**Background**
Laboratories that test powders by X-ray fluorescence have technicians hold an analyser over one sample cup after another. They need a six-axis collaborative robot arm that does this at a bench with people working beside it, and that can later carry other tools. The maker is a robot builder that assembles by hand. Its tooling budget can't carry a separate set of tools for each axis. This is a middle-priced product: cost matters, but not ahead of safety.

**Goals**
- Carry 5 kg, with its centre up to 60 mm ahead of the tool face.
- Reach 850 mm from the base axis to the centre of the tool face.
- Turn each joint at 180°/s, and a full turn either way from zero.
- Return to a taught point within 0.2 mm.
- Stop on contact with a person.
- Hold position when power is cut. The analyser measures 15 mm above the cups and must not touch them.
- Allow a joint to be exchanged on site with hand tools.

**Constraints**
- 2,500 arms a year.
- No more than 25 kg with analyser and leads, so that one person can lift it.
- The foot stands within a 170 mm circle.
- 48 V supply, about 200 W in average use.
- IP54, 0 to 50 °C. The arm's own wires must not be exposed.
- Bench: four M8 threads on a 90 mm circle.
- Arm foot, to suit customers' existing plates: four M8 bolts on 132 mm and two 8 mm dowels on 120 mm.
- Tool face: ISO 9409-1-50-4-M6, with an eight-pin M8 connector.
- Analyser: 2.5 kg, 100 × 78 × 250 mm, with four M5 threads at 54 × 136 mm on its side. Its own leads run in a 32 mm conduit.

---

**What 5 kg at full stretch asks of each axis**

I set the shoulder-to-elbow distance at 425 mm and elbow to wrist at 392 mm. The second wrist axis adds 95 mm, so with the tool pointing down the centre of its face reaches 912 mm. With the tool pointing outward, the face is at 900 mm and the load's centre at 960 mm. Tilted between the two, the load's centre goes out to 988 mm, the worst case.

The load then puts 5 × 9.81 × 0.988 = 48 N m on the shoulder. The moving arm, estimated at 13.3 kg with a mean lever of 0.43 m, adds 56 N m. That makes 104 N m just to stand still. The elbow needs about 45 N m. The base axis is vertical and lifts nothing, but its bearing takes about the same 104 N m as tilt.

At wrist 1 the load's lever is 171 mm, which gives 8.4 N m, or about 10 with the wrist's own weight. Wrist 2 needs about 7.5 N m. Wrist 3 needs 3 N m if the load sits 60 mm off its axis.

**Two joint sizes for six axes**

Six tailored joints would need six sets of dies. One size throughout would need one set, but it costs weight where it hurts most. Motor and gear weigh 2.04 kg in the large size and 0.61 kg in the small. Large motors and gears in the wrist would add 4.3 kg, taking arm, analyser and leads from 22.4 to 26.7 kg and the shoulder's load to about 140 N m. So three large modules drive base, shoulder and elbow, and three small ones the wrist. That is 7,500 of each a year.

**Gear and motor**

At 0.91 m, 0.2 mm is less than one minute of arc. A planetary gear with three minutes of backlash would wander 0.8 mm. I buy strain wave gears, sizes 25 and 14, with crossed-roller output bearings that carry the link without a second support. On the large joint's 85 mm roller circle, 104 N m of tilt is a couple of 1.2 kN.

The ratio is 101:1, so 180°/s is 3,030 rpm at the motor. The large winding gives back 0.145 × 317 × √6 / 3 = 38 V, under the 48 V supply.

| | Large | Small |
|---|---|---|
| Peak current × constant × 101 | 14 × 0.145 × 101 = 205 N m | 3.6 × 0.12 × 101 = 44 N m |
| Peak wanted at the joint | 150 N m | 28 N m |
| Efficiency that this needs | 73% | 64% |
| Gear's mean rating | 108 N m | 11 N m |
| Worst standing load | 104 N m | 10 N m |

The standing loads come out 4% and 9% under the ratings, on estimated weights, which doesn't yet show that they fit. Nor is it shown that the gears reach these efficiencies. Cold grease lowers them, so the maker's curves for 0 °C have to be checked.

**Holding still without power**

A friction brake on the large motor shaft would need about 100 N of spring: 1.5 N m over two faces at 25 mm radius and a friction of 0.3. A magnet would have to hold that off all day inside a closed joint. Instead, a 0.5 N spring lifts a 6 mm pin between the four arms of a steel star, and a 1.5 W solenoid holds the pin down.

A rigid star would send the motor's whole momentum into the gear. The star is therefore clamped between bronze washers by a wave spring. At a friction of 0.2 the large one slips at 250 × 0.2 × 2 × 0.015 = 1.5 N m, which is 150 N m at the joint and above the standing load.

The price is free travel. If the pin comes up just under the edge of an arm, the motor turns 90° before the next arm meets it, which is 0.89° at the joint. Over the cups the analyser lies 0.46, 0.48 and 0.14 m out from shoulder, elbow and wrist 1. With all three at their worst it sinks 17 mm.

**Wires through joints that turn**

Running each motor and encoder cable back to the control box would fill the wrist, whose hollow axle has a 7.5 mm bore. Each joint therefore has its own drive board, and only 48 V and a twisted bus pair go on. They are gripped by a split rubber bush above the axle. In a large joint one turn is spread over 123 mm, or 2,920° a metre. Between joints each pole is split into two thin wires to bear this.

A motor encoder and an output encoder in each joint, together with motor current, are meant to detect contact. This saves torque sensors.

**Joining the joints**

Screws along the axis can't be reached behind a module, and a clamp ring would stand out beyond the 116 mm barrel. I use keyholes. The screws wait in the port, the flange passes over their heads and turns 11° or 13°, and an open spanner 4 mm thick tightens them through a slit. Ten M4 screws at 3 N m give about 37 kN, which at a friction of 0.15 holds 280 N m. A radial screw locks the turn. A slit PTFE ring and a rubber ring then close the slit.

**Tubes and elbow**

The upper arm is an 85 mm aluminium tube with a 78 mm bore. At 150 N m it sees only 8.6 MPa, so stiffness decides: a 60 mm tube with the same wall is three times as soft. Its end flanges are turned from the same heavy tube.

The forearm is drawn 75 × 2.5 mm tube, bonded at both ends. The elbow bend is gravity die cast in A356 round a sand core, since no steel core could be drawn out of its curve. Its 35 mm spigot has 7,750 mm² of bond, so 150 N m of twist is 0.55 MPa. Two dowels set the angle and back the glue.

**How the pieces are made**

At 7,500 a year, housings and end shields are die cast in A380 with about 0.5 mm of stock on the seats, then machined. Ribs, bosses and board posts come with the casting, in return for draft. Caps are moulded in PC-ABS and parted on their slanted rim.

Flanges, shafts and hubs are turned, mostly from tube or bar. Output flanges are 7075-T6 because the screws bear on thin keyhole edges. Brake stars, friction washers and wire plates are blanked. Motors, gears, bearings, encoders and solenoids are bought.

**Bench, analyser and its leads**

The bench's bolts lie under the closed foot, so a 150 mm plate takes them and offers the 132 mm pattern above. A milled adapter joins the tool face to the analyser. The analyser's conduit runs outside on four banded holders, because it can't pass the axles. It follows only part of the arm's travel, so the cell sets narrower limits in the controller.

**Building and service**

Each module is built on the bench: stator, rotor with end shield, gear, output flange, brake, board, encoders. The arm then grows upward from the base. Harnesses are fed through each port and plugged under the open cap. The caps close the joints once the tool flange is on, and adapter, analyser and conduit follow. A joint comes off after two plugs, a locking screw and one ring of screws at each end.

**Against the brief**

- Payload: to be tested. On estimated weights the shoulder uses 104 of its 108 N m and wrist 1 uses 10 of its 11, which is too little margin to call it met. The links have to be weighed; if the loads then pass the ratings, these joints need larger gears or lighter links beyond them. Motor heating is open too, and has to be worked out for the shoulder's standing current of 104 / (101 × 0.145) = 7.1 A.
- Reach: met, 900 to 912 mm.
- Speed: 3,030 rpm is within the supply; to be tested under load.
- Full turn either way: missed at the elbow, which needs limits about 154° one way and 162° the other to keep the wrist off the shoulder. The other joints have the travel in themselves, but the bench stands in the shoulder's way, and the wires' twisting life is to be tested. The analyser's conduit cuts all six ranges in this cell. A full turn of the elbow would need a different layout of the arm: can your work do with these limits?
- 0.2 mm return and stopping on contact: to be tested. The contact forces to test against have to be taken from ISO/TS 15066 first.
- Power cut: missed in the worst case. The analyser can sink 17 mm, before any slip of the star, and the gap over the cups is 15 mm. Before release each large joint needs a second pin and solenoid, set half a gap round from the first, which leaves 7.3 mm from shoulder and elbow and 2.2 mm from wrist 1, 9.5 mm in all. All four places for it are taken, two by the heat pads, one by the read heads and one by the notch for the wires. End shield, drive board and wire plate therefore have to be laid out anew round two pins, and the board must feed both solenoids. The model still has only one pin and one solenoid in each large joint. Tests must then show that the analyser stays clear of the cups, slip included, and that the pins catch at full speed.
- Joint exchange with hand tools: met.
- Mass: met, 22.4 kg on estimated weights.
- Foot: met, 150 mm.
- 200 W, IP54 and 0 to 50 °C: to be tested.
- Bench, foot, tool and analyser interfaces, 48 V supply and enclosed wires: met.
- Cost: not costed, nor are the hours of hand assembly for 2,500 arms a year. Both have to be worked out before the dies are ordered.

Some weak spots stay open, and their remedies aren't in the model yet. There are no hard stops, so software alone protects the wires. The elbow needs fixed stops at its limits, and the other joints dragged ones that allow a turn either way. After a move without power the operator must confirm the count of turns; the drive boards need a battery-backed counter instead. Nothing grips the analyser's leads between the last holder and their plugs, so the adapter needs a clamp for them.

design.py (build123d, millimetres) builds the pieces and their assembly, and ends with product, the parts list, where each made piece names the folder of its shop programs. Its other words: bodies: what moves as one, the first standing still; joins: how the copies of a body hold; joints: a tree, each at 0 in the pose drawn; stops: copies that meet at the end of a range; couples: gears, screws, belts and cables; followers: pushed along until they touch; springs: their two ends; order: each copy with the way it comes from, and how far; show: about six seconds of the product at work; stands: false if it is held, hung or bolted down; mounted: what a wall, door or bench holds; beside: lies by the product; yearly: how many are made in a year; spec: the ratings, loads, sizes and flows of such a product; drives: what moves each axis; tools: tool points with their payload; unit: two parts of one bought reducer or screw; harnesses: wires and cables with their ends, holds and runs, cut to length. Part 1 of 4:

FILE: design.py
"""Six-axis collaborative arm, 5 kg at 850 mm, with an X-ray fluorescence analyser on its tool flange."""
from collections import defaultdict
from math import copysign, cos, radians, sin, tan
from types import SimpleNamespace

from build123d import *


# ---------------------------------------------------------------- links and pose
SHOULDER_HEIGHT, UPPER_ARM, FOREARM, WRIST_OFFSET, TOOL_REACH = 89.2, 425, 392.25, 109.15, 82.3
BASE_TURN = -12  # base flange and table against the plane of the arm
UPPER_ARM_LEAN, FOREARM_DROP, TOOL_YAW = 2.5, 31, -10

# ---------------------------------------------------------------- joint modules
# A module's z is its axis, from the output flange to the cap; its side port points along +x at z = 0.
LARGE = SimpleNamespace(
    name="Large", r=58, out=65.2, port=70.5, port_r=57.2, blend=9, rim=39.5, slant=18,
    ring_seat=-57.3, ring_room=2.4, align=4.5,
    cap_top=64, cap_tilt=9, cap_crown=4, cap_edge=9, cap_draft=5, post_circle=50, posts=(45, 135, 225, 315),
    coupling=4, coupling_circle=50.5, coupling_pitch=30,
    coupling_length=12, keyhole=8.6, twist=11, pilot_r=45, align_screw=16,
    wall=2.4, web=3.5, port_floor=28, window=(40, -9, 42), wall_ribs=(60, 75, 90, 105, 120),
    gear=25, gear_r=55, gear_seat=-24, gear_face=-58, gear_grip=23, brim=3.3, pitch_r=31.75,
    spline_r=42.5, spline_width=10, gear_circle=51, flange_circle=38.5, gear_screws=12,
    gear_screw=30, flange_screw=20, flange_grip=4, pilot=7.5,
    stator_r=40, gap_r=24, stack=(-13.5, 6.5), winding=6,
    bearing="6805", axle_bearing="6702", shaft=30, shaft_bore=20,
    cam_seat=27, cam_fit=0.02, seal_d=40, axle=16, axle_bore=12, hub_r=17,
    groove=23.9, circlip=1.2, circlip_back=3, circlip_lug=4.4,  # DIN 471
    bore_groove=38.2, bore_ring=(1.5, 2.3),  # snap ring SB 37, thickness and width
    shim_d=32, brake_newtons=250, brake_washer=2.2, friction=0.91, shaft_flats=23,
    shield_r=54, shield_circle=45.5, shield_angles=(30, 150, 210, 330), flats=43.5, lead_notch=(26, 12),
    pin_circle=34.5, pin_angle=215, disc_r=25.4, head_angle=180, board_r=53, board_notch=(43, 12),
    tall_posts=(45, 315), tie_post=341, bush=9, bush_bore=2.1, land=(6, 40), land_circle=39, lands=(90, 270),
)
SMALL = SimpleNamespace(
    name="Small", r=37.5, out=47.3, port=47.35, port_r=37.1, blend=8, rim=23.5, slant=20,
    ring_seat=-37.4, ring_room=4, align=4,
    cap_top=57.5, cap_tilt=0, cap_crown=1.5, cap_edge=8, cap_draft=2.5, post_circle=29, posts=(60, 180, 300),
    coupling=3, coupling_circle=31.5, coupling_pitch=36,
    coupling_length=10, keyhole=6.9, twist=13, pilot_r=27, align_screw=12,
    wall=1.9, web=2.5, port_floor=21, window=(26, -6, 24.5), wall_ribs=(),
    gear=14, gear_r=35, gear_seat=-18.5, gear_face=-42, gear_grip=15, brim=2.4, pitch_r=17.8,
    spline_r=25, spline_width=7, gear_circle=32, flange_circle=22, gear_screws=8,
    gear_screw=20, flange_screw=16, flange_grip=4, pilot=7,
    stator_r=27, gap_r=15, stack=(-10.5, 2.5), winding=4.5,
    bearing="6803", axle_bearing="679", shaft=20, shaft_bore=13,
    cam_seat=18.5, cam_fit=0.015, seal_d=26, axle=10, axle_bore=7.5, hub_r=11.5,
    groove=16.2, circlip=1, circlip_back=2.3, circlip_lug=3.8,  # DIN 471
    bore_groove=27, bore_ring=(1, 1.75),  # snap ring SB 26, thickness and width
    shim_d=23, brake_newtons=65, brake_washer=2.4, friction=0.61, shaft_flats=15.7,
    shield_r=34, shield_circle=31, shield_angles=(90, 225, 315), flats=None, lead_notch=(17, 8),
    pin_circle=21.7, pin_angle=240, disc_r=16, head_angle=135, board_r=33.5, board_notch=(26.5, 8),
    tall_posts=(60, 180, 300), tie_post=335, bush=7, bush_bore=1.7, land=(10, 6), land_circle=27, lands=(38, 203),
)
RATIO = 101  # 200 teeth on the held flexible spline, 202 on the rigid ring
BEARINGS = {"6805": (25, 37, 7), "6803": (17, 26, 5), "6702": (15, 21, 4), "679": (9, 14, 4.5)}  # bore, outside, width
PLATE_RIM = 2
KEYHOLE_PLATE, ROOT_FILLET, ALIGN_HOLE, KEY_SHIFT, WASHER = 3.2, 1, 3.1, 2, 0.5
LEAD_IN = ROOT_FILLET + 0.3  # a register's chamfer clears the pilot's root, so that the coupling's faces meet
SPANNER_ROOM = 4.6  # over a keyhole plate: the washer and an open spanner 4 thick
RING_WALL, RING_PLAY, RING_NECK, RING_GAP, RING_SLIT, RING_STRETCH, LIP_ROOM, LIP_FOLD = 1.6, 0.15, 0.85, 0.5, 0.4, 0.4, 0.8, 0.3
CAP_WALL, CAP_LIP, LIP_HEIGHT, CAP_GAP, WELL, CAP_HOLE, SPOT_FACE = 2, 1.5, 3, 0.7, 7, 3.6, 6.5
GASKET, GASKET_ROOM, REGISTER, SPLINE_REGISTER = 2, 1.3, 1.5, 3
CAST_STOCK, CORE_DRAFT, RIB, STATOR_TUBE = 0.5, 1.2, 2, 2.6
SHIELD, SHIELD_WEB, SHIELD_THREAD, NOTCH_CORNER, SEAL_WIDTH, LIP_SQUEEZE, PRELOAD_GAP = 4.5, 3, 6.5, 4.5, 4, 0.45, 1.6
SHIELD_DRAFT, POST_D, POST_TAP, HEAT_PAD, PAD_ROOM = 3, 6, 7, 1.5, 1.2
PEDESTAL, PEDESTAL_AT, PEDESTAL_LIFT, PEDESTAL_THREAD = (4.6, 13), 5.9, 0.5, 4.5
STAR, STAR_HUB, STAR_ARM, STAR_FLANK, STAR_PLAY, STEM_GAP, SHIM = 1.4, 4.5, 5, (1.4, 1.2), 0.3, 0.4, 0.5
BRAKE_SQUEEZE, FRICTION_PLAY, FLAT_RUN_OUT = 2, 0.08, 0.8
SHAFT_RING, SHAFT_GROOVE = (1.2, 1.75), 0.5  # snap rings SW 25 and SW 17: thickness and width, depth of their groove
GROOVE_PLAY, END_PLAY, GROOVE_LAND, SNAP_GAP = 0.1, 0.05, 1.5, 4
PIN, PIN_PLAY, PIN_STEM, PISTON, PIN_STROKE, SPRING_HOLE = 6, 0.03, 2, 7.1, 2, 3.3
PIN_BUSH, PIN_POCKET, BRAKE_BOSS, BOSS_LIFT, PIN_VENT = 9, 7, 14, 2.2, 1.6
SPRING, SPRING_WIRE, SPRING_COILS, SPRING_FITTED, SPRING_FREE = 3, 0.2, 8, 6, 11.5  # 0.3 N with the pin up and 0.5 N with it down, on 2.5 g
BOARD, BOARD_POST, PLATE_POST, WIRE_PLATE = 1.6, 8, 15, 1.21
BUSH_TOP, BUSH_GRIP, BUS_BORE, BUSH_HOLES = 8, 3, 1.6, {"power": -1.3, "bus": 1.3}  # each bush grips power and bus in holes of their own, at these y
SOLENOID, SOLENOID_NOSE, SOLENOID_SCREWS = (10, 14, 12), 2, 4.8
HEAD, HEAD_BACK, HEAD_LIFT, HEAD_OVERLAP, HEAD_SCREWS, HEAD_PEGS, PEG = (11.7, 20.8, 7), 3, 3, 3, 7.3, 3.6, (2, 1.2)
BRACKET_LENGTH, BRACKET_SCREWS, HEEL = 21, 4, 1.5
MAGNET_HEAD, DISC, MAGNET, HUB_THREAD = 4.5, 0.6, 2, 5
HUB_LIFT, DISC_LIFT, SHAFT_LIFT, MAGNET_HUB_LIFT, MAGNET_LIFT = 2.5, 6.2, 7, 8, 11.5  # above the board
CLOSE, SLIP, TWIST_PLAY, BOND = 0.02, 0.04, 0.09, 0.06  # play on diameter: what centres gear and encoders, other pilots, keyhole couplings, glued seats
BEARING_FIT, DOWEL_FIT, BUSH_FIT = 0.01, 0.02, 0.03  # interference: ball bearings (k5), reamed dowel holes, brake bush
# Sockets on each board as x, y, turn. J1 and J3 take power and bus through the axle, J2 and J4 through the port;
# J5 motor, J6 brake, J7 and J8 read heads, J9 thermistor, J10 the tool's power
LARGE.sockets = {"J1": (35, -13.5, 180), "J2": (35, -24, 180), "J3": (33, 14, 90), "J4": (43, 17.5, 90), "J5": (32.5, -3.5, 90),
                 "J6": (-44, -14.75, 0), "J7": (-39.5, 14.5, 180), "J8": (-42.75, 20.25, 0), "J9": (36, 23, 90)}
SMALL.sockets = {"J1": (2.5, -27, 90), "J2": (21, -13.75, 270), "J3": (2.25, 20.5, 180), "J4": (26, 11.75, 270), "J5": (20.75, -2.5, 180),
                 "J6": (-25, -14, 90), "J7": (-4.75, 28.75, 0), "J8": (-25.5, -7.75, 180), "J9": (19.5, 8.75, 180), "J10": (-2.25, -27, 270)}
TOOL_SOCKETS = {"J1": (-12, 13, 45), "J2": (-12, -13, 135), "J3": (9, 0, 90)}  # power, bus, tool connector
HEAD_LEADS = {"J7": ("GND", "ENC_I", "ENC_A", "+3V3", "ENC_B"), "J8": ("GND", "ABS_CS", "ABS_CLK", "+3V3", "ABS_DATA", "GND")}
TOOL_PINS = (("AI_2", "white"), ("AI_3", "brown"), ("DI_1", "green"), ("DI_0", "yellow"), ("+24V", "grey"), ("DO_1", "pink"), ("DO_0", "blue"), ("GND", "red"))
LARGE.supply_amps, SMALL.supply_amps = 7, 5
LARGE.cap_post, SMALL.cap_post = PLATE_POST, 10
for j in (LARGE, SMALL):  # heights that follow from the stack
    j.journal, j.bearing_d, j.bearing_width = BEARINGS[j.bearing]
    j.shoulder_r = j.r - RING_WALL - RING_PLAY
    # The two screws farthest from the alignment screw stand closer together, so that a coupling shuts one way round only.
    one_side = [*range(j.coupling_pitch, 180 - j.coupling_pitch, j.coupling_pitch), 180 - j.coupling_pitch + KEY_SHIFT]
    j.coupling_angles = one_side + [360 - a for a in one_side[::-1]]
    j.gear_angles = [(k + 0.5) * 360 / j.gear_screws for k in range(j.gear_screws)]
    j.tube_top = j.stack[1] + j.winding + 1 + REGISTER
    j.shield_top = j.tube_top + SHIELD
    j.front_bearing = j.gear_face - j.bearing_width
    j.rear_bearing = j.shield_top - 2 - j.bearing_width
    j.bore_ring_seat = j.rear_bearing - END_PLAY - j.bore_ring[0]
    j.hub_foot = j.bore_ring_seat - GROOVE_LAND
    j.shaft_ring_seat = j.rear_bearing + j.bearing_width
    j.washer_seat = j.shaft_ring_seat + SHAFT_RING[0] + SHIM
    j.star = j.washer_seat + j.brake_washer + j.friction
    j.flats_foot = j.star - j.friction - FLAT_RUN_OUT
    j.circlip_seat = j.star + STAR + j.friction
    j.board = j.shield_top + BOARD_POST
    j.board_top = j.board + BOARD
    j.plate = j.board_top + PLATE_POST
    j.hub_step = j.board_top + HUB_LIFT - SHIM
    j.axle_seat = j.hub_step - BEARINGS[j.axle_bearing][2]
    j.head_circle = j.disc_r - HEAD_OVERLAP + HEAD[0] - HEAD_BACK
    j.cap_seats = {a: j.plate + WIRE_PLATE + j.cap_post * (a in j.tall_posts) for a in j.posts}

# ---------------------------------------------------------------- base, tubes, tool flange
MOUNT_D, MOUNT_HEIGHT = 150, 12
BASE_D, BASE_FOOT, BASE_COLLAR, BASE_STEP, BOLT_POCKET, POCKET_WALL, POCKET_CORNER = 149, 9, 134, 18, 16, 59, 8.5
BASE_HEIGHT = SHOULDER_HEIGHT - LARGE.out
BOLT_CIRCLE, BOLT_ANGLES, BOLT_HOLE = 66, (45, 135, 225, 315), 8.5
DOWEL_HOLE, DOWEL_SLOT, DOWEL_LEAD, TABLE_BOLT_SINK = (8.02, 7), 2, 0.6, 8.5  # a close sliding fit on 8 m6 dowels
DOWEL_CIRCLE, DOWEL_ANGLES, TABLE_BOLT_CIRCLE, BASE_FLOOR = 60, (105, 255), 45, 8
EARTH_SCREW, SCREEN_SCREW, CLIP_SCREW, FLOOR_THREAD, CLIP, CLIP_WIDTH, LOCK_WASHER = (-20, 26), (8, -24), (34, -9), 5.5, 0.5, 8, 0.4
CABLE_HEIGHT, CABLE_D, CABLE_HOLE, CABLE_FACE, CABLE_FLOOR = 12, 7, 9, 64, 5.5
UPPER_TUBE_D, UPPER_FLANGE, UPPER_FILLET, UPPER_CHAMFER = 85, 3.5, 4, 0.6
UPPER_TUBE_BORE, FOREARM_BORE, FOREARM_SEAT, GLUE_LINE = 78, 70, 70.6, 0.06
UPPER_TUBE = UPPER_ARM - 2 * LARGE.port
FOREARM_D, BEND_REACH, BEND_COLLAR = 75, 68, 6
BEND_DEPTH = LARGE.port + SMALL.out + SMALL.port - WRIST_OFFSET
BEND_WALL, BEND_SPIGOT, BEND_FLANGE, END_SPIGOT, END_COLLAR, END_BORE = 4, 35, 13, 18, 2, 46
FOREARM_PIN, FOREARM_PIN_AT, PIN_SINK = (4, 6), 24, 0.3
END_LENGTH = KEYHOLE_PLATE + SPANNER_ROOM + END_COLLAR
FOREARM_TUBE = FOREARM - SMALL.port - END_LENGTH - BEND_REACH
LOCK_SCREW = 6  # from the wrist end of the forearm tube
TOOL_LENGTH = TOOL_REACH - SMALL.out
TOOL_SPIGOT, TOOL_SPIGOT_HEIGHT, TOOL_RECESS, TOOL_CIRCLE, TOOL_THREAD, TOOL_DOWEL = 63, 6.5, 31.5, 25, 8.5, (6, 6.5)  # ISO 9409-1-50-4-M6
TOOL_FLAT, TOOL_FLAT_WIDTH, TOOL_SOCKET, TOOL_COLLAR, DUST_CAP = 34.5, 13, 17, 1.5, (10.5, 9)
TOOL_ROOM, TOOL_COVER, TOOL_BOARD_R, TOOL_SCREW_CIRCLE, TOOL_SCREWS, TOOL_SCREW_THREAD = 21.5, 2.5, 25, 20, (70, 180, 290), 7

# ---------------------------------------------------------------- analyser and dress pack
ADAPTER, ADAPTER_SIZE, ADAPTER_LUG, ADAPTER_WAIST = 12, (72, 156), 20, 64
ADAPTER_SPIGOT, BOLT_SINK, SCREW_SINK, ADAPTER_DOWEL_HOLE = 3, 7, 4, TOOL_DOWEL[0] - DOWEL_FIT
ADAPTER_SCREWS = [(y, z) for y in (-27, 27) for z in (-68, 68)]
ANALYSER, ANALYSER_TAPER, NOSE = (100, 78, 184), 16, (70, 62, 49)
FINS, FIN_PITCH, FIN_TOP, FIN_GAP, FIN_DEPTH = 13, 6.2, 35, 3, 5
ANALYSER_SCREWS = [(x, z) for x in (-43, 43) for z in (-81, 79)]
FIN_SCREWS, TOP_SCREWS, NOSE_SCREWS = [(x, z) for x in (-41, 41) for z in (41, -46)], [(x, y) for x in (-11, 29) for y in (2, 28)], [(-18, 0), (18, 0)]
BUTTON, LAMP, LABEL, DISPLAY = (5, 68), (-10, 63), (66, 22, -68), (48, 36, 67)
BUTTON_SIZE, SCREW_NOTCH, BACK_SEAM, SEAM = 14, 11, 12, 0.6
ROUND_PLUGS, DATA_PLUG, SIGNAL_PLUG = [(-23, -22), (22, -22)], (9, 15), (-25, 20)
ROUND_PLUG_HEIGHT, DATA_PLUG_HEIGHT, SIGNAL_PLUG_HEIGHT = 63, 53, 42
CONDUIT_D, BAND_WIDTH, BAND, EAR, CLAMP_SCREW = 32, 19, 0.76, 17, 10
POST, POST_HEIGHT, HOLDER, CLAMP_GAP, BAND_SQUEEZE, EAR_BEND, POST_THREAD = 16, 23, (42, 13), 1, 0.15, 1.5, 7
HOLDER_FOOT, POST_TABLE, HOLDER_LID, END_FINGERS, TIE = 34, 3.5, 6, (8, 11), (4.8, 1.2)
HOLDER_SEAT = 2.2  # under the screw, whose low head stays clear of the conduit
UPPER_BANDS, FOREARM_BANDS = ((126, 120), (306, 90)), (92, 315)  # from the shoulder and the elbow; the turn about the upper tube
TIES_AT, TIE_SWAY, TIE_LEAN = (30, 55), 1, 10  # past the first holder, where the conduit begins to swing round the tube, and before the last
FERRITE, FERRITE_LID, FERRITE_COLLAR = (40, 30, 32), 6, (12, 3)
PUCK, PUCK_AT, PUCK_ROLL, PUCK_FOOT, PUCK_STEM, STEM_HEIGHT, STEM_TURN = (72, 15), 143, 25, 14, (5, 45), 8, 12
TRAY, TRAY_AT, CUP, CUP_HEIGHT, CUP_PITCH = (112, 148, 20), (463, -137), 30, 26, 36

# Metric screws: pitch, tap drill, clearance hole, socket head's diameter, key, counterbore
METRIC = {2: (0.4, 1.6, 2.4, 3.8, 1.5, 4.4), 3: (0.5, 2.5, 3.4, 5.5, 2.5, 6.2), 4: (0.7, 3.3, 4.5, 7, 3, 8),
          5: (0.8, 4.2, 5.5, 8.5, 4, 9.5), 6: (1, 5, 6.6, 10, 5, 11), 8: (1.25, 6.8, 9, 13, 6, 15)}
DRILL_POINT = 0.3  # height of a 118 degree point, in diameters
CUT, UP = Mode.SUBTRACT, (Align.CENTER, Align.CENTER, Align.MIN)


# ================================================================ features
def polar(r, angles):
    return [(r * cos(radians(a)), r * sin(radians(a))) for a in angles]


def outline(points, plane=Plane.XY):
    """A closed sketch through (x, y) or (x, y, corner radius)."""
    with BuildSketch(plane, mode=Mode.PRIVATE) as sketch:
        area = sum(a[0] * b[1] - a[1] * b[0] for a, b in zip(points, [*points[1:], points[0]]))
        Polygon(*[p[:2] for p in (points if area > 0 else points[::-1])], align=None)
        for x, y, radius in (p for p in points if len(p) == 3):
            fillet(sketch.vertices().sort_by_distance((x, y, 0))[0], radius)
    return sketch.sketch


def turned(points, mode=Mode.ADD):
    """A half section of (radius, z), revolved about z."""
    revolve(outline(points, Plane.XZ), Axis.Z, mode=mode)


def ring(inner, outer, z0, z1, mode=Mode.ADD):
    turned([(inner, z0), (outer, z0), (outer, z1), (inner, z1)], mode)


def level(z, way=1):
    """The face at height z that looks up (1) or down (-1)."""
    return Plane((0, 0, z), x_dir=(1, 0, 0), z_dir=(0, 0, way))


def holes(face, points, d, depth):
    with BuildSketch(face, mode=Mode.PRIVATE) as sketch:
        with Locations(*points):
            Circle(d / 2)
    extrude(sketch.sketch, -depth, mode=CUT)


def pilot_depth(size, thread):
    return thread + 2 * METRIC[size][0]


def tapped(face, points, size, thread):
    """Blind threads, with the tap drill's hole and point beyond them."""
    core, deep = METRIC[size][1], pilot_depth(size, thread)
    with BuildPart(mode=Mode.PRIVATE) as hole:
        turned([(0, 0), (size / 2, 0), (size / 2, -thread), (core / 2, -thread), (core / 2, -deep), (0, -deep - DRILL_POINT * core)])
    add([face.location * Pos(*p) * hole.part for p in points], mode=CUT)


def drilled(face, d, depth):
    with BuildPart(mode=Mode.PRIVATE) as hole:
        turned([(0, 0), (d / 2, 0), (d / 2, -depth), (0, -depth - DRILL_POINT * d)])
    add(face.location * hole.part, mode=CUT)


def radial_slots(face, circle, angles, length, width):
    with BuildSketch(face, mode=Mode.PRIVATE) as sketch:
        with Locations(*[Rot(0, 0, a) * Pos(circle, 0) for a in angles]):
            SlotCenterToCenter(length, width)
    return sketch.sketch


def keyholes(j, z):
    """Each screw's head passes the wide end; the flange is then twisted until the shank sits in the narrow one."""
    holes(level(z + KEYHOLE_PLATE), polar(j.coupling_circle, [a + j.twist for a in j.coupling_angles]), j.keyhole, KEYHOLE_PLATE)
    with BuildSketch(level(z), mode=Mode.PRIVATE) as slots:
        for a in j.coupling_angles:
            SlotArc(Edge.make_circle(j.coupling_circle, start_angle=a, end_angle=a + j.twist), METRIC[j.coupling][2])
    extrude(slots.sketch, KEYHOLE_PLATE, dir=(0, 0, 1), mode=CUT)


def keyhole_plate(j, face, edge):
    """Half section from the pilot's end round the plate to the hub. Both roots are filleted, and the rim's rebate takes the sealing ring."""
    pilot, end, rim, top = j.pilot_r - TWIST_PLAY / 2, face - j.pilot, face + PLATE_RIM, face + KEYHOLE_PLATE
    return [(pilot - 0.5, end), (pilot, end + 0.5), (pilot, face, ROOT_FILLET), (edge - 0.3, face), (edge, face + 0.3), (edge, rim),
            (j.shoulder_r, rim), (j.shoulder_r, top), (j.pilot_r, top, ROOT_FILLET)]


def register(j, coupling):
    """The bore that takes the next piece's pilot, with its lead-in."""
    deep = j.pilot + 0.5
    with BuildPart(mode=Mode.PRIVATE) as bore:
        turned([(0, 0), (j.pilot_r + LEAD_IN, 0), (j.pilot_r, -LEAD_IN), (j.pilot_r, -deep), (0, -deep)])
    add(coupling.location * bore.part, mode=CUT)


def port_face(j):
    return Plane((j.port, 0, 0), x_dir=(0, 0, 1), z_dir=(1, 0, 0))


def rim_face(j, lift=0):
    return Plane(Pos(0, 0, j.rim) * Rot(0, -j.slant, 0) * Pos(0, 0, lift))


def coupling_thread(j):
    return j.coupling_length - WASHER - KEYHOLE_PLATE + 1.5


def gear_thread(j):
    return j.gear_screw - j.gear_grip + 1.2


def plain_ring(inner, outer, z0, z1):
    with BuildPart() as part:
        ring(inner, outer, z0, z1)
    return part.part


def lathe_piece(profile):
    with BuildPart() as part:
        turned(profile)
    return part.part


# ================================================================ joint housing
def housing_skin(j):
    """The casting's outside: barrel and side port, blended, and cut on a slant for the cap."""
    with BuildPart(mode=Mode.PRIVATE) as skin:
        Cylinder(j.r, 3 * j.r, rotation=(0, 0, 180))
        with BuildSketch(port_face(j).offset(CAST_STOCK)):
            Circle(j.port_r)
        extrude(amount=-j.port)
        fillet(skin.edges().filter_by(GeomType.BSPLINE), j.blend)
        split(bisect_by=rim_face(j), keep=Keep.BOTTOM)
        split(bisect_by=level(j.ring_seat - CAST_STOCK))
    return skin.part


def motor_room(j):
    """Cored from the cap's end: stator tube, ribs, bosses for the gear screws and pillars for the end shield"""
    slope, floor, top = tan(radians(CORE_DRAFT)), j.gear_seat + j.web, j.tube_top + CAST_STOCK
    seal, seat, tube, barrel = j.seal_d / 2 - CAST_STOCK, j.stator_r - 0.3, j.stator_r + STATOR_TUBE, j.r - j.wall
    seal_top, ledge = j.gear_seat + SEAL_WIDTH + 0.8, j.stack[0] + CAST_STOCK
    with BuildPart(mode=Mode.PRIVATE) as room:
        turned([(0, j.gear_seat - CAST_STOCK), (seal - 0.7, j.gear_seat - CAST_STOCK), (seal - 0.4, seal_top), (seal + 2.4, seal_top),
                (seal + 3.2, floor), (seat - 1.4, floor, 0.8), (seat - 1.1, ledge), (seat - slope * (top - ledge), ledge), (seat, top), (tube, top),
                (tube + slope * (top - floor), floor, 1), (barrel - slope * (j.r - floor), floor, 1), (barrel - slope * (j.r - top), top + 1),
                (barrel + slope * 10, j.r + 10), (0, j.r + 10)])
        boss_top = j.gear_seat + pilot_depth(j.coupling, gear_thread(j)) + 2.5
        extrude(radial_slots(level(boss_top), j.gear_circle + 3, j.gear_angles, 6, 1.8 * j.coupling), j.gear_seat - boss_top, taper=-2, mode=CUT)
        near, far = j.stator_r + 3, j.shield_circle if j is LARGE else j.r
        extrude(radial_slots(level(top), (near + far) / 2, j.shield_angles, far - near, 6), floor - 1 - top, taper=-CORE_DRAFT, mode=CUT)
        with BuildPart(mode=Mode.PRIVATE) as rib:
            section = [(-RIB / 2, top - 4), (RIB / 2, top - 4), (RIB / 2 + 0.7, floor - 1), (-RIB / 2 - 0.7, floor - 1)]
            extrude(outline(section, Plane.YZ.offset(tube - 1)), j.r - tube + 1)
        ribs = [Rot(0, 0, a) * rib.part for a in j.gear_angles[1:-1]]
        for a in (side * a for a in j.wall_ribs for side in (1, -1)):
            height = j.rim + j.r * cos(radians(a)) * tan(radians(j.slant)) - 4
            with BuildPart(mode=Mode.PRIVATE) as rib:
                with BuildSketch(level(height)):
                    with Locations(Rot(0, 0, a) * Pos(barrel, 0)):
                        Rectangle(6, RIB - 0.5)
                extrude(amount=floor - 1 - height, taper=-1)
            ribs.append(rib.part)
        add(ribs, mode=CUT)
    return room.part


def gear_room(j):
    """Cored from the output end"""
    mouth, floor = j.ring_seat - CAST_STOCK, j.gear_seat - CAST_STOCK
    with BuildPart(mode=Mode.PRIVATE) as room:
        turned([(0, mouth), (j.gear_r - 0.3, mouth), (j.gear_r - 0.3 - tan(radians(CORE_DRAFT)) * (floor - mouth), floor, 0.8), (0, floor)])
    return room.part


def port_room(j):
    """Cored from the side port: a lobe for each coupling screw and the alignment screw, and the window for the wires"""
    mouth, (width, low, high) = port_face(j).offset(CAST_STOCK), j.window
    deep, lobe = j.port + CAST_STOCK - j.port_floor, 1.9 * j.coupling
    with BuildPart(mode=Mode.PRIVATE) as room:
        with BuildSketch(mouth):
            Circle(j.port_r - j.wall - 0.4)
        extrude(amount=-deep, taper=CORE_DRAFT)
        extrude(radial_slots(mouth, j.pilot_r - 0.8 + lobe / 2 + 5, [0, 180, *j.coupling_angles], 10, lobe), -deep, taper=-CORE_DRAFT, mode=CUT)
        Cylinder(j.r, 3 * j.r, rotation=(0, 0, 180), mode=CUT)
        with BuildSketch(mouth.offset(-4)):
            with Locations(((low + high) / 2, 0)):
                RectangleRounded(high - low, width, 0.4 * width)
        extrude(amount=j.stator_r + STATOR_TUBE + 1.5 - j.port + 4 - CAST_STOCK, taper=2)
    return room.part


def output_end_cut(j):
    """Half section turned from the output end: the seats of the gear and the shaft seal"""
    seal = j.seal_d / 2
    return [(j.gear_r + 0.3, j.ring_seat), (j.gear_r, j.ring_seat + 0.6), (j.gear_r, j.gear_seat), (seal + 0.4, j.gear_seat),
            (seal, j.gear_seat + 0.7), (seal, j.gear_seat + SEAL_WIDTH), (seal - 2, j.gear_seat + SEAL_WIDTH)]


def motor_end_cut(j):
    """Half section turned from the cap's end: the end shield's face and the stator's seat"""
    return [(j.shield_circle + 3.4, j.tube_top + 1), (j.shield_circle + 3.4, j.tube_top), (j.stator_r + 0.4, j.tube_top),
            (j.stator_r, j.tube_top - 0.4), (j.stator_r, j.stack[0]), (j.stator_r - 2.5, j.stack[0])]


def align_seat(j):
    return j.port_r - 1


def align_face(j, coupling):
    """Under the alignment screw's head, just behind a coupling face."""
    return Plane(coupling.location * Pos(align_seat(j), 0, -j.align) * Rot(0, 90, 0))


def align_thread(j):
    return align_seat(j) - j.pilot_r + 0.5


def align_tapping(j, coupling):
    holes(align_face(j, coupling).offset(12), [(0, 0)], SPOT_FACE, 12)
    holes(align_face(j, coupling), [(0, 0)], 3, align_thread(j))


def align_hole(j, coupling):
    """Mouth, diameter and depth of the hole in a pilot. The alignment screw enters it only when the coupling is twisted home, and keeps it there."""
    wall = align_seat(j) - j.pilot_r
    return align_face(j, coupling).offset(-wall), ALIGN_HOLE, j.align_screw - wall + 2


def housing(j):
    """The small radii where ribs and bosses meet the walls are left out"""
    bore, seat, reach = output_end_cut(j), motor_end_cut(j), j.r + j.blend
    with BuildPart() as part:
        add(housing_skin(j))
        for room in (motor_room, gear_room, port_room):
            add(room(j), mode=CUT)
        turned([(0, bore[-1][1]), *bore[::-1], (reach, j.ring_seat), (reach, j.ring_seat - 2), (0, j.ring_seat - 2)], CUT)
        turned([(0, seat[0][1]), *seat, (0, seat[-1][1])], CUT)
        split(bisect_by=port_face(j), keep=Keep.BOTTOM)
        register(j, port_face(j))
        tapped(port_face(j), polar(j.coupling_circle, j.coupling_angles), j.coupling, coupling_thread(j))
        tapped(level(j.gear_seat, -1), polar(j.gear_circle, j.gear_angles), j.coupling, gear_thread(j))
        tapped(level(j.tube_top), polar(j.shield_circle, j.shield_angles), 3, SHIELD_THREAD)
        align_tapping(j, port_face(j))
    return part.part


# ================================================================ cap, gasket, rings
def cap_dome(j, inset):
    """Drafted side, crowned top and a round edge between them, down past the rim."""
    slope, reach = tan(radians(j.cap_draft)), 1.5 * j.r
    side = lambda z: j.r - inset - slope * (z - j.rim - LIP_HEIGHT)
    with BuildPart(mode=Mode.PRIVATE) as above:
        with BuildSketch(Plane.XZ):
            with BuildLine():
                crown = Bezier((0, 0), (reach / 2, 0), (reach, -j.cap_crown * (reach / j.r) ** 2))
                Polyline(crown @ 1, (reach, j.r), (0, j.r), (0, 0))
            make_face()
        revolve(axis=Axis.Z)
    with BuildPart(mode=Mode.PRIVATE) as dome:
        with Locations((j.r * slope * tan(radians(j.slant)), 0, 0)):
            Cone(side(0), side(j.cap_top + 15), j.cap_top + 15, align=UP)
        add(Pos(0, 0, j.cap_top - inset) * Rot(0, -j.cap_tilt, 0) * above.part, mode=CUT)
        fillet([e for e in dome.edges() if e.bounding_box().min.Z > j.rim], j.cap_edge - inset)
    return dome.part


def cap_outside(j):
    with BuildPart(mode=Mode.PRIVATE) as lip:
        Cylinder(j.r + CAP_LIP, 3 * j.r)
        split(bisect_by=rim_face(j, CAP_GAP + LIP_HEIGHT), keep=Keep.BOTTOM)
        fillet(lip.edges().filter_by(GeomType.ELLIPSE), 1.2)
    with BuildPart(mode=Mode.PRIVATE) as body:
        add(cap_dome(j, 0))
        if j is SMALL:  # a raised strip under the rear screw and a raised panel beside it
            for y0, y1, top in ((-4.5, 4.5, 48), (9, 24, 38)):
                with BuildPart():
                    extrude(outline([(y0 - 0.8, 0), (y1 + 0.8, 0), (y1, top), (y0, top)], Plane.YZ), -2 * j.r)
                    add(cap_dome(j, -0.5), mode=Mode.INTERSECT)
        add(lip.part)
        split(bisect_by=rim_face(j, CAP_GAP))
        for a, seat in j.cap_seats.items():
            extrude(radial_slots(level(seat + CAP_WALL), j.post_circle + 6, [a], 12, WELL), 14, taper=-3, mode=CUT)
    return body.part


def cap_room(j):
    """The cap's inside, with the gasket's rebate and a boss under each screw"""
    with BuildPart(mode=Mode.PRIVATE) as room:
        with BuildSketch(rim_face(j)):
            Ellipse(*rim_oval(j, gasket_radii(j)[1] + 0.2))
        extrude(amount=GASKET_ROOM)
        add(cap_dome(j, CAP_WALL))
        for a, seat in j.cap_seats.items():
            extrude(radial_slots(level(seat), j.post_circle + 6, [a], 12, WELL + 3), 16, taper=-3, mode=CUT)
    return room.part


def cap(j):
    with BuildPart() as part:
        add(cap_outside(j))
        add(cap_room(j), mode=CUT)
        for a, seat in j.cap_seats.items():
            holes(level(seat + CAP_WALL), polar(j.post_circle, [a]), CAP_HOLE, CAP_WALL)
    return part.part


def gasket_radii(j):
    return j.r - CAP_WALL - 0.6, j.r + 0.1


def rim_oval(j, r):
    return r / cos(radians(j.slant)), r


def cap_gasket(j):
    """Closed-cell EPDM foam, drawn at its free thickness; the cap squeezes it by 35%."""
    inner, outer = gasket_radii(j)
    with BuildPart() as part:
        with BuildSketch():
            Ellipse(*rim_oval(j, outer))
            Ellipse(*rim_oval(j, inner), mode=CUT)
        extrude(amount=GASKET)
    return part.part


def slide_ring_profile(j):
    """Shuts the spanner's slit and runs in the rebate of the output flange. The flat ring lies round its neck."""
    z0, z1, z2 = PLATE_RIM - j.out, j.ring_seat - j.ring_room, j.ring_seat - RING_GAP
    bore, neck = j.shoulder_r + RING_PLAY, j.shoulder_r + RING_NECK
    return [(bore, z0), (j.r, z0), (j.r, z1), (neck, z1), (neck, z2), (bore, z2)]


def slide_ring(j):
    """Slit, so that it is wound into its place once the coupling screws are tight."""
    with BuildPart() as part:
        turned(slide_ring_profile(j))
        with Locations((j.r, 0, j.ring_seat)):  # under the side port
            Box(20, RING_SLIT, 20, mode=CUT)
    return part.part


def flat_ring(j):
    """Drawn as moulded. Stretched over the slide ring, it holds that shut; only its lip bears on the housing, with about 0.2 N a millimetre."""
    inner, outer, body, tip = j.shoulder_r + RING_NECK - RING_STRETCH, j.r + 0.2, j.ring_room - LIP_ROOM, j.ring_room + LIP_FOLD
    return lathe_piece([(inner, 0), (outer, 0), (outer, body), (outer - 0.5, tip), (outer - 1.4, tip), (outer - 1, body), (inner, body)])


# ================================================================ output side
def output_flange_profile(j):
    seat, bore, end = j.bearing_d / 2, j.axle / 2 - 0.5, -j.out - j.pilot
    floor, lip = j.front_bearing - PRELOAD_GAP, j.gear_face + SPLINE_REGISTER
    return [(bore + 0.4, end), *keyhole_plate(j, -j.out, j.r - 0.3), (j.pilot_r, lip), (j.spline_r + 0.4, lip), (j.spline_r, lip - 0.4),
            (j.spline_r, j.gear_face), (seat + 0.4, j.gear_face), (seat, j.gear_face - 0.4), (seat, floor), (seat - 2, floor),
            (seat - 2, floor - 0.4), (bore + 0.2, floor - 0.4), (bore, floor - 0.7), (bore, end + 0.4)]


def output_flange(j):
    screws = polar(j.flange_circle, j.gear_angles)
    with BuildPart() as part:
        turned(output_flange_profile(j))
        keyholes(j, -j.out)
        holes(level(j.gear_face), screws, METRIC[j.coupling][2], j.flange_grip)
        holes(level(j.gear_face - j.flange_grip), screws, METRIC[j.coupling][5], 2 * j.pilot)
        drilled(*align_hole(j, level(-j.out)))
    return part.part


def axle_profile(j):
    """Carries the output's angle to the encoder and shields the wires. It is bonded into the flange; a ball bearing in the rotor shaft centres its far end."""
    z0, z1, low, bore = -j.out - j.pilot, j.board_top + MAGNET_LIFT + MAGNET, j.front_bearing - PRELOAD_GAP - 0.4, j.axle_bore / 2
    foot, head = ((BEARINGS[j.axle_bearing][0] - play) / 2 for play in (SLIP, CLOSE))
    return [(bore + 0.2, z0), (foot - 0.2, z0), (foot, z0 + 0.5), (foot, low), (j.axle / 2, low), (j.axle / 2, j.axle_seat),
            (head, j.axle_seat), (head, z1 - 0.5), (head - 0.2, z1), (bore + 0.2, z1), (bore, z1 - 0.4), (bore, z0 + 0.4)]


def magnet_hub_profile(j):
    """Its neck keeps the axle bearing's inner ring against its shoulder."""
    z0, z1, bore, seat = j.board_top + MAGNET_HUB_LIFT, j.board_top + MAGNET_LIFT, j.axle / 2 - 0.5, j.disc_r - 8.5 - BOND / 2
    return [(bore + 0.2, j.hub_step), (bore + 0.8, j.hub_step), (bore + 0.8, z0), (seat + 1.5, z0), (seat + 1.5, z1), (seat, z1),
            (seat, z1 + MAGNET - 0.3), (seat - 0.3, z1 + MAGNET), (bore, z1 + MAGNET), (bore, j.hub_step + 0.3)]


def hub_screw(profile):
    """The mouth of a hub's set screw hole, in the middle of its rim, and the wall behind it."""
    (rim, z0), (_, z1) = sorted(profile)[-2:]
    return Plane((rim, 0, (z0 + z1) / 2), z_dir=(1, 0, 0)), rim - profile[-1][0]


def hub(profile):
    """Both encoder hubs slide on and are held by a set screw, so that the board under them can be changed."""
    mouth, wall = hub_screw(profile)
    with BuildPart() as part:
        turned(profile)
        holes(mouth, [(0, 0)], 2, wall + 1)
        if wall > HUB_THREAD:
            holes(mouth, [(0, 0)], METRIC[2][2], wall - HUB_THREAD)
    return part.part


def magnet_ring(j):
    return plain_ring(j.disc_r - 8.5, j.disc_r - 6, j.board_top + MAGNET_LIFT, j.board_top + MAGNET_LIFT + MAGNET)


# ================================================================ strain wave unit
# Its two clamped faces get a film of sealant in place of O-rings
def flexspline(j):
    r, seat = j.pitch_r, j.gear_seat
    with BuildPart() as part:
        turned([(r - 0.7, j.gear_face + 0.8), (r - 0.1, j.gear_face + 0.8), (r - 0.1, seat - 1.2), (j.spline_r + 3, seat - 1.2), (j.spline_r + 3, seat - j.brim),
                (j.gear_r - SLIP / 2, seat - j.brim), (j.gear_r - SLIP / 2, seat - 0.6), (j.gear_r - 0.6, seat), (j.spline_r + 3, seat),
                (j.spline_r + 3, seat - 0.6), (r - 0.7, seat - 0.6)])
        holes(level(seat), polar(j.gear_circle, j.gear_angles), METRIC[j.coupling][2], j.brim)
    return part.part


def circular_spline(j):
    r, z = j.spline_r - CLOSE / 2, j.gear_face
    with BuildPart() as part:
        turned([(j.pitch_r + 0.1, z), (r - 0.5, z), (r, z + 0.5), (r, z + j.spline_width), (j.pitch_r + 0.1, z + j.spline_width)])
        holes(level(z + j.spline_width), polar(j.flange_circle, j.gear_angles), METRIC[j.coupling][2], j.spline_width)
    return part.part


def wave_generator(j):
    """The oval cam in its thin ball bearing, drawn round"""
    r, z0, z1, hub = j.pitch_r - 0.85, j.gear_face + 1, j.gear_face + j.spline_width, j.cam_seat / 2
    return lathe_piece([(hub, z0), (r - 4, z0), (r - 4, z0 + 1), (r - 1.2, z0 + 1), (r - 1.2, z0), (r, z0), (r, z1), (r - 1.2, z1), (r - 1.2, z1 - 1),
                        (r - 4, z1 - 1), (r - 4, z1), (hub + 2.5, z1), (hub + 2.5, z1 + 3), (hub + 0.4, z1 + 3), (hub, z1 + 2.6)])


def roller_inner_ring(j):
    z = j.gear_face + j.spline_width
    with BuildPart() as part:
        ring(j.pitch_r + 1, j.spline_r, z, j.gear_seat - j.brim)
        holes(level(z, -1), polar(j.flange_circle, j.gear_angles), j.coupling, 2 * j.coupling + 1)
    return part.part


def roller_outer_ring(j):
    z = j.gear_seat - j.gear_grip
    with BuildPart() as part:
        ring(j.spline_r + 0.05, j.gear_r - SLIP / 2, z, j.gear_seat - j.brim)
        ring(j.spline_r, j.spline_r + 3.5, z, z + 3, CUT)
        holes(level(z, -1), polar(j.gear_circle, j.gear_angles), METRIC[j.coupling][2], j.gear_grip)
    return part.part


def lip_seal(inner, outer, width):
    return lathe_piece([(inner - LIP_SQUEEZE, 0.4), (inner + 0.9, 0.4), (inner + 1.4, width - 1), (outer - 1, width - 1), (outer - 1, 0), (outer, 0),
                        (outer, width - 0.5), (outer - 0.5, width), (inner + 0.6, width), (inner - LIP_SQUEEZE, 1)])


def output_seal(j):
    return lip_seal(j.spline_r, j.spline_r + 3.5, 3)


def shaft_seal(j):
    return lip_seal(j.shaft / 2, j.seal_d / 2, SEAL_WIDTH)


# ================================================================ motor
def stator(j):
    (z0, z1), r = j.stack, j.stator_r - BOND / 2
    inner, outer = j.gap_r + 1.5, j.stator_r - 2.5
    return lathe_piece([(j.gap_r, z0), (inner, z0), (inner, z0 - j.winding, 2.5), (outer, z0 - j.winding, 2.5), (outer, z0), (r - 0.5, z0), (r, z0 + 0.5),
                        (r, z1), (outer, z1), (outer, z1 + j.winding, 2.5), (inner, z1 + j.winding, 2.5), (inner, z1), (j.gap_r, z1)])


def rotor(j):
    z0, z1, bore = j.stack[0], j.stack[1], j.shaft / 2
    return lathe_piece([(bore + 0.5, z0), (j.gap_r - 0.5, z0), (j.gap_r - 0.5, z1), (bore, z1), (bore, z0 + 0.5)])


def ring_grooves(j):
    """(radius, from, to). The brake's wave washer presses the snap ring onto the rear bearing's inner ring, and the circlip against its far flank."""
    low = j.shaft_ring_seat - END_PLAY
    return [(j.journal / 2 - SHAFT_GROOVE, low, low + SHAFT_RING[0] + GROOVE_PLAY), (j.groove / 2, j.circlip_seat - GROOVE_PLAY, j.circlip_seat + j.circlip)]


def ground_seats(j):
    """(diameter, from, to): front journal, the wave generator's seat, the seal's hardened land, rear journal."""
    journal, cam_top = j.journal + BEARING_FIT, j.gear_face + j.spline_width + 3
    return [(journal, j.front_bearing, j.gear_face), (j.cam_seat + j.cam_fit, j.gear_face, cam_top), (j.shaft, cam_top, j.stack[0] - 2),
            (journal, j.rear_bearing, j.shaft_ring_seat - END_PLAY)]


def rotor_shaft_profile(j, stock=0):
    """The axle bearing's outer ring floats in the counterbore. stock: what the lathe leaves on the ground seats."""
    *front, (journal, rear, _) = ground_seats(j)
    bore, collar, seat, stem = j.shaft_bore / 2, j.shaft / 2 + 1.5, (j.shaft - BOND) / 2, (j.journal - SLIP) / 2
    (floor, a, b), (root, c, d) = ring_grooves(j)
    top, back, socket = j.board_top + SHAFT_LIFT, j.journal / 2 + 1, BEARINGS[j.axle_bearing][1] / 2
    seats = [p for size, z0, z1 in front for p in ((size / 2 - 0.2, z0), (size / 2 + stock, z0 + 0.6 + 3 * stock), (size / 2 + stock, z1))]
    return [(bore, j.front_bearing), *seats, (collar, j.stack[0] - 2), (collar, j.stack[0]), (seat, j.stack[0]), (seat, j.stack[1] + 0.5),
            (back, j.stack[1] + 2), (back, rear), (journal / 2 + stock, rear), (journal / 2 + stock, a - 0.6), (stem - 0.05, a), (floor, a),
            (floor, b), (stem, b), (stem, c), (root, c), (root, d), (stem, d), (stem, j.hub_step), (stem - 0.5, j.hub_step),
            (stem - 0.5, top - 0.5), (stem - 0.7, top), (socket + 0.2, top), (socket, top - 0.5), (socket, j.axle_seat - 1), (bore, j.axle_seat - 1)]


def rotor_shaft(j):
    """Two flats at its rear end drive the brake's friction washers."""
    with BuildPart() as part:
        turned(rotor_shaft_profile(j))
        with Locations(*[(0, side * (j.shaft_flats + j.journal) / 2, j.flats_foot) for side in (1, -1)]):
            Box(j.journal, j.journal, j.r, align=UP, mode=CUT)
    return part.part


def rim_cuts(j, notch):
    """Outlines cut from shield and board: the notch for the wires, and on the large ones two flats that pass between the ribs of the housing's wall."""
    x, half = notch
    flats = [[(-j.r, side * j.flats), (j.r, side * j.flats), (j.r, side * j.r), (-j.r, side * j.r)] for side in (1, -1) if j.flats]
    return [[(x, -half, NOTCH_CORNER), (j.r, -half), (j.r, half), (x, half, NOTCH_CORNER)], *flats]


def head_place(j):
    """On the board's top face, under the read heads' screws; x points away from the axis."""
    return Rot(0, 0, j.head_angle) * Pos(j.head_circle, 0, j.board_top)


def pedestal_face(j):
    return Plane(head_place(j) * Pos(PEDESTAL_AT, 0, PEDESTAL_LIFT))


def post_places(j):
    return polar(j.post_circle, [*j.posts, j.tie_post])


def land_places(j, z):
    return [Rot(0, 0, a) * Pos(j.land_circle, 0, z) for a in j.lands]


def shield_parting(j):
    return j.rear_bearing + j.bearing_width - CAST_STOCK


def shield_casting(j):
    """Bearing hub, web and spigot; on them the board's posts, two lands that take its heat, the brake's boss and the read heads' pedestal."""
    seat, spigot, foot, parting = j.bearing_d / 2, j.stator_r, j.hub_foot - CAST_STOCK, shield_parting(j)
    low, under, web, top = j.tube_top - REGISTER, j.tube_top - CAST_STOCK, j.shield_top - SHIELD_WEB, j.shield_top
    with BuildPart(mode=Mode.PRIVATE) as part:
        turned([(seat - 0.3, foot), (seat + 2.5, foot), (seat + 2.9, web, 0.8), (spigot - 2.8, web, 0.8), (spigot - 2.5, low), (spigot + 0.4, low),
                (spigot + CAST_STOCK, under), (j.shield_r - 0.15, under), (j.shield_r, parting), (j.shield_r - 0.15, top),
                (seat + 0.3, top), (seat - 1, top - 1.3), (seat - 1.2, parting), (seat - 0.7, parting)])
        for cut in rim_cuts(j, j.lead_notch):
            extrude(outline(cut, level(parting)), SHIELD, both=True, taper=-SHIELD_DRAFT, mode=CUT)
        for z, d, depth in ((top + BOSS_LIFT, BRAKE_BOSS, -BOSS_LIFT), (low, PIN_BUSH + 1.5, web - low)):
            with BuildSketch(level(z)):
                with Locations(*polar(j.pin_circle, [j.pin_angle])):
                    Circle(d / 2)
            extrude(amount=depth, taper=-SHIELD_DRAFT)
        with BuildSketch(level(j.board + CAST_STOCK)):
            with Locations(*post_places(j)):
                Circle(POST_D / 2)
        extrude(amount=-BOARD_POST - CAST_STOCK, taper=-SHIELD_DRAFT)
        with BuildSketch(*land_places(j, j.board - PAD_ROOM)):
            RectangleRounded(*j.land, 1)
        extrude(amount=PAD_ROOM - BOARD_POST, taper=-SHIELD_DRAFT)
        crest = pedestal_face(j).offset(CAST_STOCK)
        with BuildSketch(crest):
            with Locations((CAST_STOCK / 2, 0)):
                RectangleRounded(PEDESTAL[0] + CAST_STOCK, PEDESTAL[1], 1)
        extrude(amount=top - crest.origin.Z, taper=-SHIELD_DRAFT)
    return part.part


def shield_cuts(j):
    """Half sections turned in one holding: the bearing's seat, and the spigot with its flange."""
    seat, spigot, low, lip = j.bearing_d / 2, j.stator_r - SLIP / 2, j.tube_top - REGISTER, j.rear_bearing + j.bearing_width
    return ([(seat + 0.4, j.hub_foot), (seat, j.hub_foot + 0.4), (seat, lip), (seat - 2, lip)],
            [(spigot - 0.3, low), (spigot, low + 0.3), (spigot, j.tube_top), (j.shield_r + 0.5, j.tube_top)])


def shield_groove(j):
    """(radius, from, to). The rear bearing locates the rotor both ways: its outer ring lies between the shield's lip and the snap ring in this groove."""
    return j.bore_groove / 2, j.bore_ring_seat, j.bore_ring_seat + j.bore_ring[0] + GROOVE_PLAY


def end_shield(j):
    """The small radii at the feet of posts and bosses are left out"""
    (bore, spigot), below = shield_cuts(j), j.hub_foot - 1
    boss, pin = level(j.shield_top + BOSS_LIFT), polar(j.pin_circle, [j.pin_angle])
    with BuildPart() as part:
        add(shield_casting(j))
        turned([(0, below), (0, bore[-1][1]), *bore[::-1], (spigot[0][0], j.hub_foot), *spigot, (spigot[-1][0], below)], CUT)
        ring(0, *shield_groove(j), CUT)
        holes(level(j.shield_top), polar(j.shield_circle, j.shield_angles), METRIC[3][2], SHIELD)
        holes(level(j.board + CAST_STOCK), post_places(j), POST_D + 1, CAST_STOCK)
        tapped(level(j.board), post_places(j), 3, POST_TAP)
        holes(boss, pin, PIN_BUSH, PIN_POCKET)
        holes(boss, pin, PIN_VENT, 2 * PIN_POCKET)
        split(bisect_by=pedestal_face(j), keep=Keep.BOTTOM)
        with Locations(pedestal_face(j).location * Pos(PEDESTAL[0] / 2 + HEEL, 0)):  # the face for the bracket's heel
            Box(2 * HEEL, BRACKET_LENGTH, 2 * HEEL + 1, mode=CUT)
        tapped(pedestal_face(j), polar(BRACKET_SCREWS, (90, 270)), 2, PEDESTAL_THREAD)
    return part.part


def ball_row(bearing):
    """Pitch radius and ball radius."""
    bore, outside, _ = BEARINGS[bearing]
    return (bore + outside) / 4, (outside - bore) / 7


def bearing_inner_ring(bearing):
    """With its row of balls."""
    (bore, _, w), (pitch, ball) = BEARINGS[bearing], ball_row(bearing)
    with BuildPart() as part:
        ring(bore / 2, pitch - 0.6 * ball, 0, w)
        with Locations((0, 0, w / 2)):
            Torus(pitch, ball)
    return part.part


def bearing_outer_ring(bearing):
    (_, outside, w), (pitch, ball) = BEARINGS[bearing], ball_row(bearing)
    r, seal = outside / 2, pitch - 0.6 * ball + 0.2
    with BuildPart() as part:
        turned([(seal, 0), (r - 0.2, 0), (r, 0.3), (r, w - 0.3), (r - 0.2, w), (seal, w)])
        with Locations((0, 0, w / 2)):
            Torus(pitch, ball + 0.03, mode=CUT)
    return part.part

def snap_ring(inner, outer, thickness):
    with BuildPart() as part:
        ring(inner, outer, 0, thickness)
        with Locations((inner, 0, 0)):
            Box(inner, SNAP_GAP, thickness, align=UP, mode=CUT)
    return part.part


def bore_ring(j):
    return snap_ring(j.bore_groove / 2 - j.bore_ring[1], j.bore_groove / 2, j.bore_ring[0])


def shaft_ring(j):
    floor = j.journal / 2 - SHAFT_GROOVE
    return snap_ring(floor, floor + SHAFT_RING[1], SHAFT_RING[0])


def preload_washer(j):
    """Drawn flat, at its fitted height"""
    return plain_ring(j.bearing_d / 2 - 2, j.bearing_d / 2 - 0.1, 0, PRELOAD_GAP)


# ================================================================ brake
def star_outline(j):
    """Four arms. The raised pin catches one by the flat flank at its tip; the pin's thin stem lets them pass."""
    tip, root, half = j.pin_circle - PIN_STEM / 2 - STEM_GAP, j.journal / 2 + STAR_HUB, STAR_ARM / 2
    side = [(tip, half - STAR_FLANK[1], 0.8), (tip - STAR_FLANK[0], half, 0.8), (root + 2.5, half + 1, 4)]
    arm = [*[(x, -y, radius) for x, y, radius in side[::-1]], *side, (*polar(root, [45])[0], root / 2)]
    return [(x * c - y * s, x * s + y * c, radius) for c, s in polar(1, range(0, 360, 90)) for x, y, radius in arm]


def brake_star(j):
    with BuildPart() as part:
        extrude(outline(star_outline(j)), STAR)
        holes(level(STAR), [(0, 0)], j.journal + STAR_PLAY, STAR)
    return part.part


def friction_bore(j):
    with BuildSketch(mode=Mode.PRIVATE) as bore:
        Circle((j.journal + FRICTION_PLAY) / 2)
        Rectangle(2 * j.journal, j.shaft_flats + FRICTION_PLAY, mode=Mode.INTERSECT)
        fillet(bore.vertices().filter_by(lambda v: abs(v.Y) > 1), j.friction)
    return bore.sketch


def friction_washer(j):
    """One lies on each face of the star and turns with the shaft's flats, so that the star slips on bronze, and nothing rubs on spring or circlip."""
    with BuildPart() as part:
        Cylinder(j.journal / 2 + STAR_HUB, j.friction, align=UP)
        extrude(friction_bore(j), j.friction, mode=CUT)
    return part.part


def brake_shim(j):
    """Its thickness is picked at the slip test."""
    return plain_ring(j.journal / 2 + 0.05, j.shim_d / 2, 0, SHIM)


def brake_washer(j):
    """At a friction of 0.2 the star slips at 1.5 N m (large) or 0.28 N m (small): the joint's peak torque, and about half of what its gear bears for a moment.
    A tenth of a millimetre of wear takes 5% of that. Drawn without its waves"""
    return plain_ring(j.journal / 2 + 0.1, j.journal / 2 + 3, 0, j.brake_washer)


def circlip(j):
    r = j.groove / 2
    with BuildPart() as part:
        with BuildSketch():
            with Locations((-0.5, 0)):
                Circle(r + j.circlip_back - 0.5)
            with Locations(*polar(r + j.circlip_lug / 2, (-15, 15))):
                Circle(j.circlip_lug / 2 - 0.1)
                Circle(0.22 * j.circlip_lug, mode=CUT)
            Circle(r, mode=CUT)
            with Locations((r, 0)):
                Rectangle(10, 1.2, mode=CUT)
        extrude(amount=j.circlip)
    return part.part


def brake_pin_profile(stock=0):
    """A hollow piston, drawn pushed down, with the joint free. Raised, it faces the star's whole thickness and has 5 mm left in its bush."""
    r, stem, top = (PIN - PIN_PLAY) / 2, PIN_STEM / 2, PIN_POCKET - BOSS_LIFT + BOARD_POST + BOARD + SOLENOID_NOSE
    return [(SPRING_HOLE / 2, 0), (r - 0.2, 0), (r + stock, 0.2 + stock), (r + stock, PISTON - 0.2 - stock), (r - 0.2, PISTON), (stem, PISTON, 0.5),
            (stem, top - 0.3), (stem - 0.3, top), (0, top), (0, SPRING_FITTED), (SPRING_HOLE / 2, SPRING_FITTED)]


def make_brake_pin():
    return lathe_piece(brake_pin_profile())


def brake_bush_profile(stock=0):
    """Hardened, and pressed into the end shield: it takes the star's blow off the aluminium."""
    bore, r = PIN / 2, (PIN_BUSH + BUSH_FIT) / 2
    return [(bore - stock, 0), (r - 0.2, 0), (r + stock, 0.6 + 3 * stock), (r + stock, PIN_POCKET), (bore + 0.2, PIN_POCKET), (bore - stock, PIN_POCKET - 0.2 - stock)]


def make_brake_bush():
    return lathe_piece(brake_bush_profile())


def make_brake_spring():
    return plain_ring(SPRING / 2 - SPRING_WIRE, SPRING / 2, 0, SPRING_FITTED)


def make_solenoid():
    with BuildPart() as part:
        Box(*SOLENOID, align=UP)
        turned([(0, 0), (1.5, 0), (1.5, SOLENOID_NOSE), (2.3, SOLENOID_NOSE), (2.3, 8 + PIN_STROKE), (1.3, 8 + PIN_STROKE), (1.3, SOLENOID[2]), (0, SOLENOID[2])], CUT)
        holes(level(0, -1), polar(SOLENOID_SCREWS, (90, 270)), 2, 4.5)
    return part.part


def make_solenoid_plunger():
    """Pushes on the pin's stem. Its tail stands out at the top, where a finger frees the brake."""
    return lathe_piece([(0, SOLENOID_NOSE), (2.25, SOLENOID_NOSE), (2.25, 8), (1.25, 8), (1.25, SOLENOID[2] + 1), (0, SOLENOID[2] + 1)])


# ================================================================ encoders, board, wire plate
def encoder_hub_profile(j):
    z0, z1, top = (j.board_top + lift for lift in (HUB_LIFT, DISC_LIFT, SHAFT_LIFT))
    bore, spigot = j.journal / 2 - 0.5, j.journal / 2 + 1.5 - BOND / 2
    return [(bore + 0.2, z0), (j.hub_r, z0), (j.hub_r, z1), (spigot, z1), (spigot, top - 0.2), (spigot - 0.2, top), (bore, top), (bore, z0 + 0.3)]


def encoder_shim(j):
    """Under the hub; its thickness is picked to bring the disc to the middle of the read head's slot."""
    return plain_ring(j.journal / 2 - 0.5, j.journal / 2 + 1.5, 0, SHIM)


def code_disc(j):
    return plain_ring(j.journal / 2 + 1.5, j.disc_r, j.board_top + DISC_LIFT, j.board_top + DISC_LIFT + DISC)


def bracket_section():
    """(x, z). Its heel lies against the pedestal's milled back, which sets the heads' distance from the axis."""
    back, foot = PEDESTAL_AT + PEDESTAL[0] / 2, PEDESTAL_LIFT - HEEL
    return [(-HEAD_BACK, PEDESTAL_LIFT), (back, PEDESTAL_LIFT), (back, foot), (back + HEEL, foot), (back + HEEL, HEAD_LIFT), (-HEAD_BACK, HEAD_LIFT)]


def make_encoder_bracket():
    top = level(HEAD_LIFT)
    with BuildPart() as part:
        extrude(outline(bracket_section(), Plane.XZ), BRACKET_LENGTH / 2, both=True)
        holes(top, polar(HEAD_SCREWS, (90, 270)), 2, HEAD_LIFT)
        holes(top, polar(HEAD_PEGS, (90, 270)), PEG[0], HEAD_LIFT)
        holes(top, [(PEDESTAL_AT, side * BRACKET_SCREWS) for side in (1, -1)], METRIC[2][2], HEAD_LIFT)
    return part.part


def read_head(z, height, nose):
    """A head on two locating pegs, x outward from the axis."""
    back, half = HEAD_BACK, HEAD[1] / 2
    extrude(outline([(back - nose, -4), (back - 7, -half), (back, -half, 1.5), (back, half, 1.5), (back - 7, half), (back - nose, 4)], level(z)), height)
    holes(level(z + height), polar(HEAD_SCREWS, (90, 270)), METRIC[2][2], height)
    with Locations(*[(0, side * HEAD_PEGS, z - PEG[1]) for side in (1, -1)]):
        Cylinder((PEG[0] - SLIP) / 2, PEG[1], align=UP)


def make_optical_head():
    with BuildPart() as part:
        read_head(HEAD_LIFT, HEAD[2], HEAD[0])
        holes(level(HEAD_LIFT + HEAD[2]), polar(HEAD_PEGS, (90, 270)), PEG[0], PEG[1] + 0.3)
        with Locations((HEAD_BACK - HEAD[0], 0, DISC_LIFT + DISC / 2)):
            Box(2 * HEAD_OVERLAP + 1.4, HEAD[1], 1.8, mode=CUT)
    return part.part


def make_magnetic_head():
    with BuildPart() as part:
        read_head(HEAD_LIFT + HEAD[2], MAGNET_HEAD, HEAD[0] + 2.5)
    return part.part


def board_holes(j):
    """(x, y, diameter): shaft, posts, brake pin and solenoid."""
    beside = lambda y: tuple(Vector(j.pin_circle, y).rotate(Axis.Z, j.pin_angle))[:2]
    return [(0, 0, j.journal + 2), *[(*p, 3.2) for p in post_places(j)], (*beside(0), 3), *[(*beside(s * SOLENOID_SCREWS), 2.2) for s in (1, -1)]]


def drive_board(j):
    near, far, half = HEAD_BACK - 0.4, PEDESTAL_AT + PEDESTAL[0] + HEEL + HEAD_OVERLAP, BRACKET_LENGTH / 2 + 0.8
    with BuildPart() as part:
        Cylinder(j.board_r, BOARD, align=UP)
        for cut in rim_cuts(j, j.board_notch):
            extrude(outline(cut), BOARD, mode=CUT)
        window = Plane(Pos(0, 0, -j.board_top) * head_place(j))  # for the pedestal and the bracket's heel
        extrude(outline([(near, -half, 3), (far, -half, 1), (far, half, 1), (near, half, 3)], window), BOARD, mode=CUT)
        for x, y, d in board_holes(j):
            holes(level(BOARD), [(x, y)], d, BOARD)
    return part.part
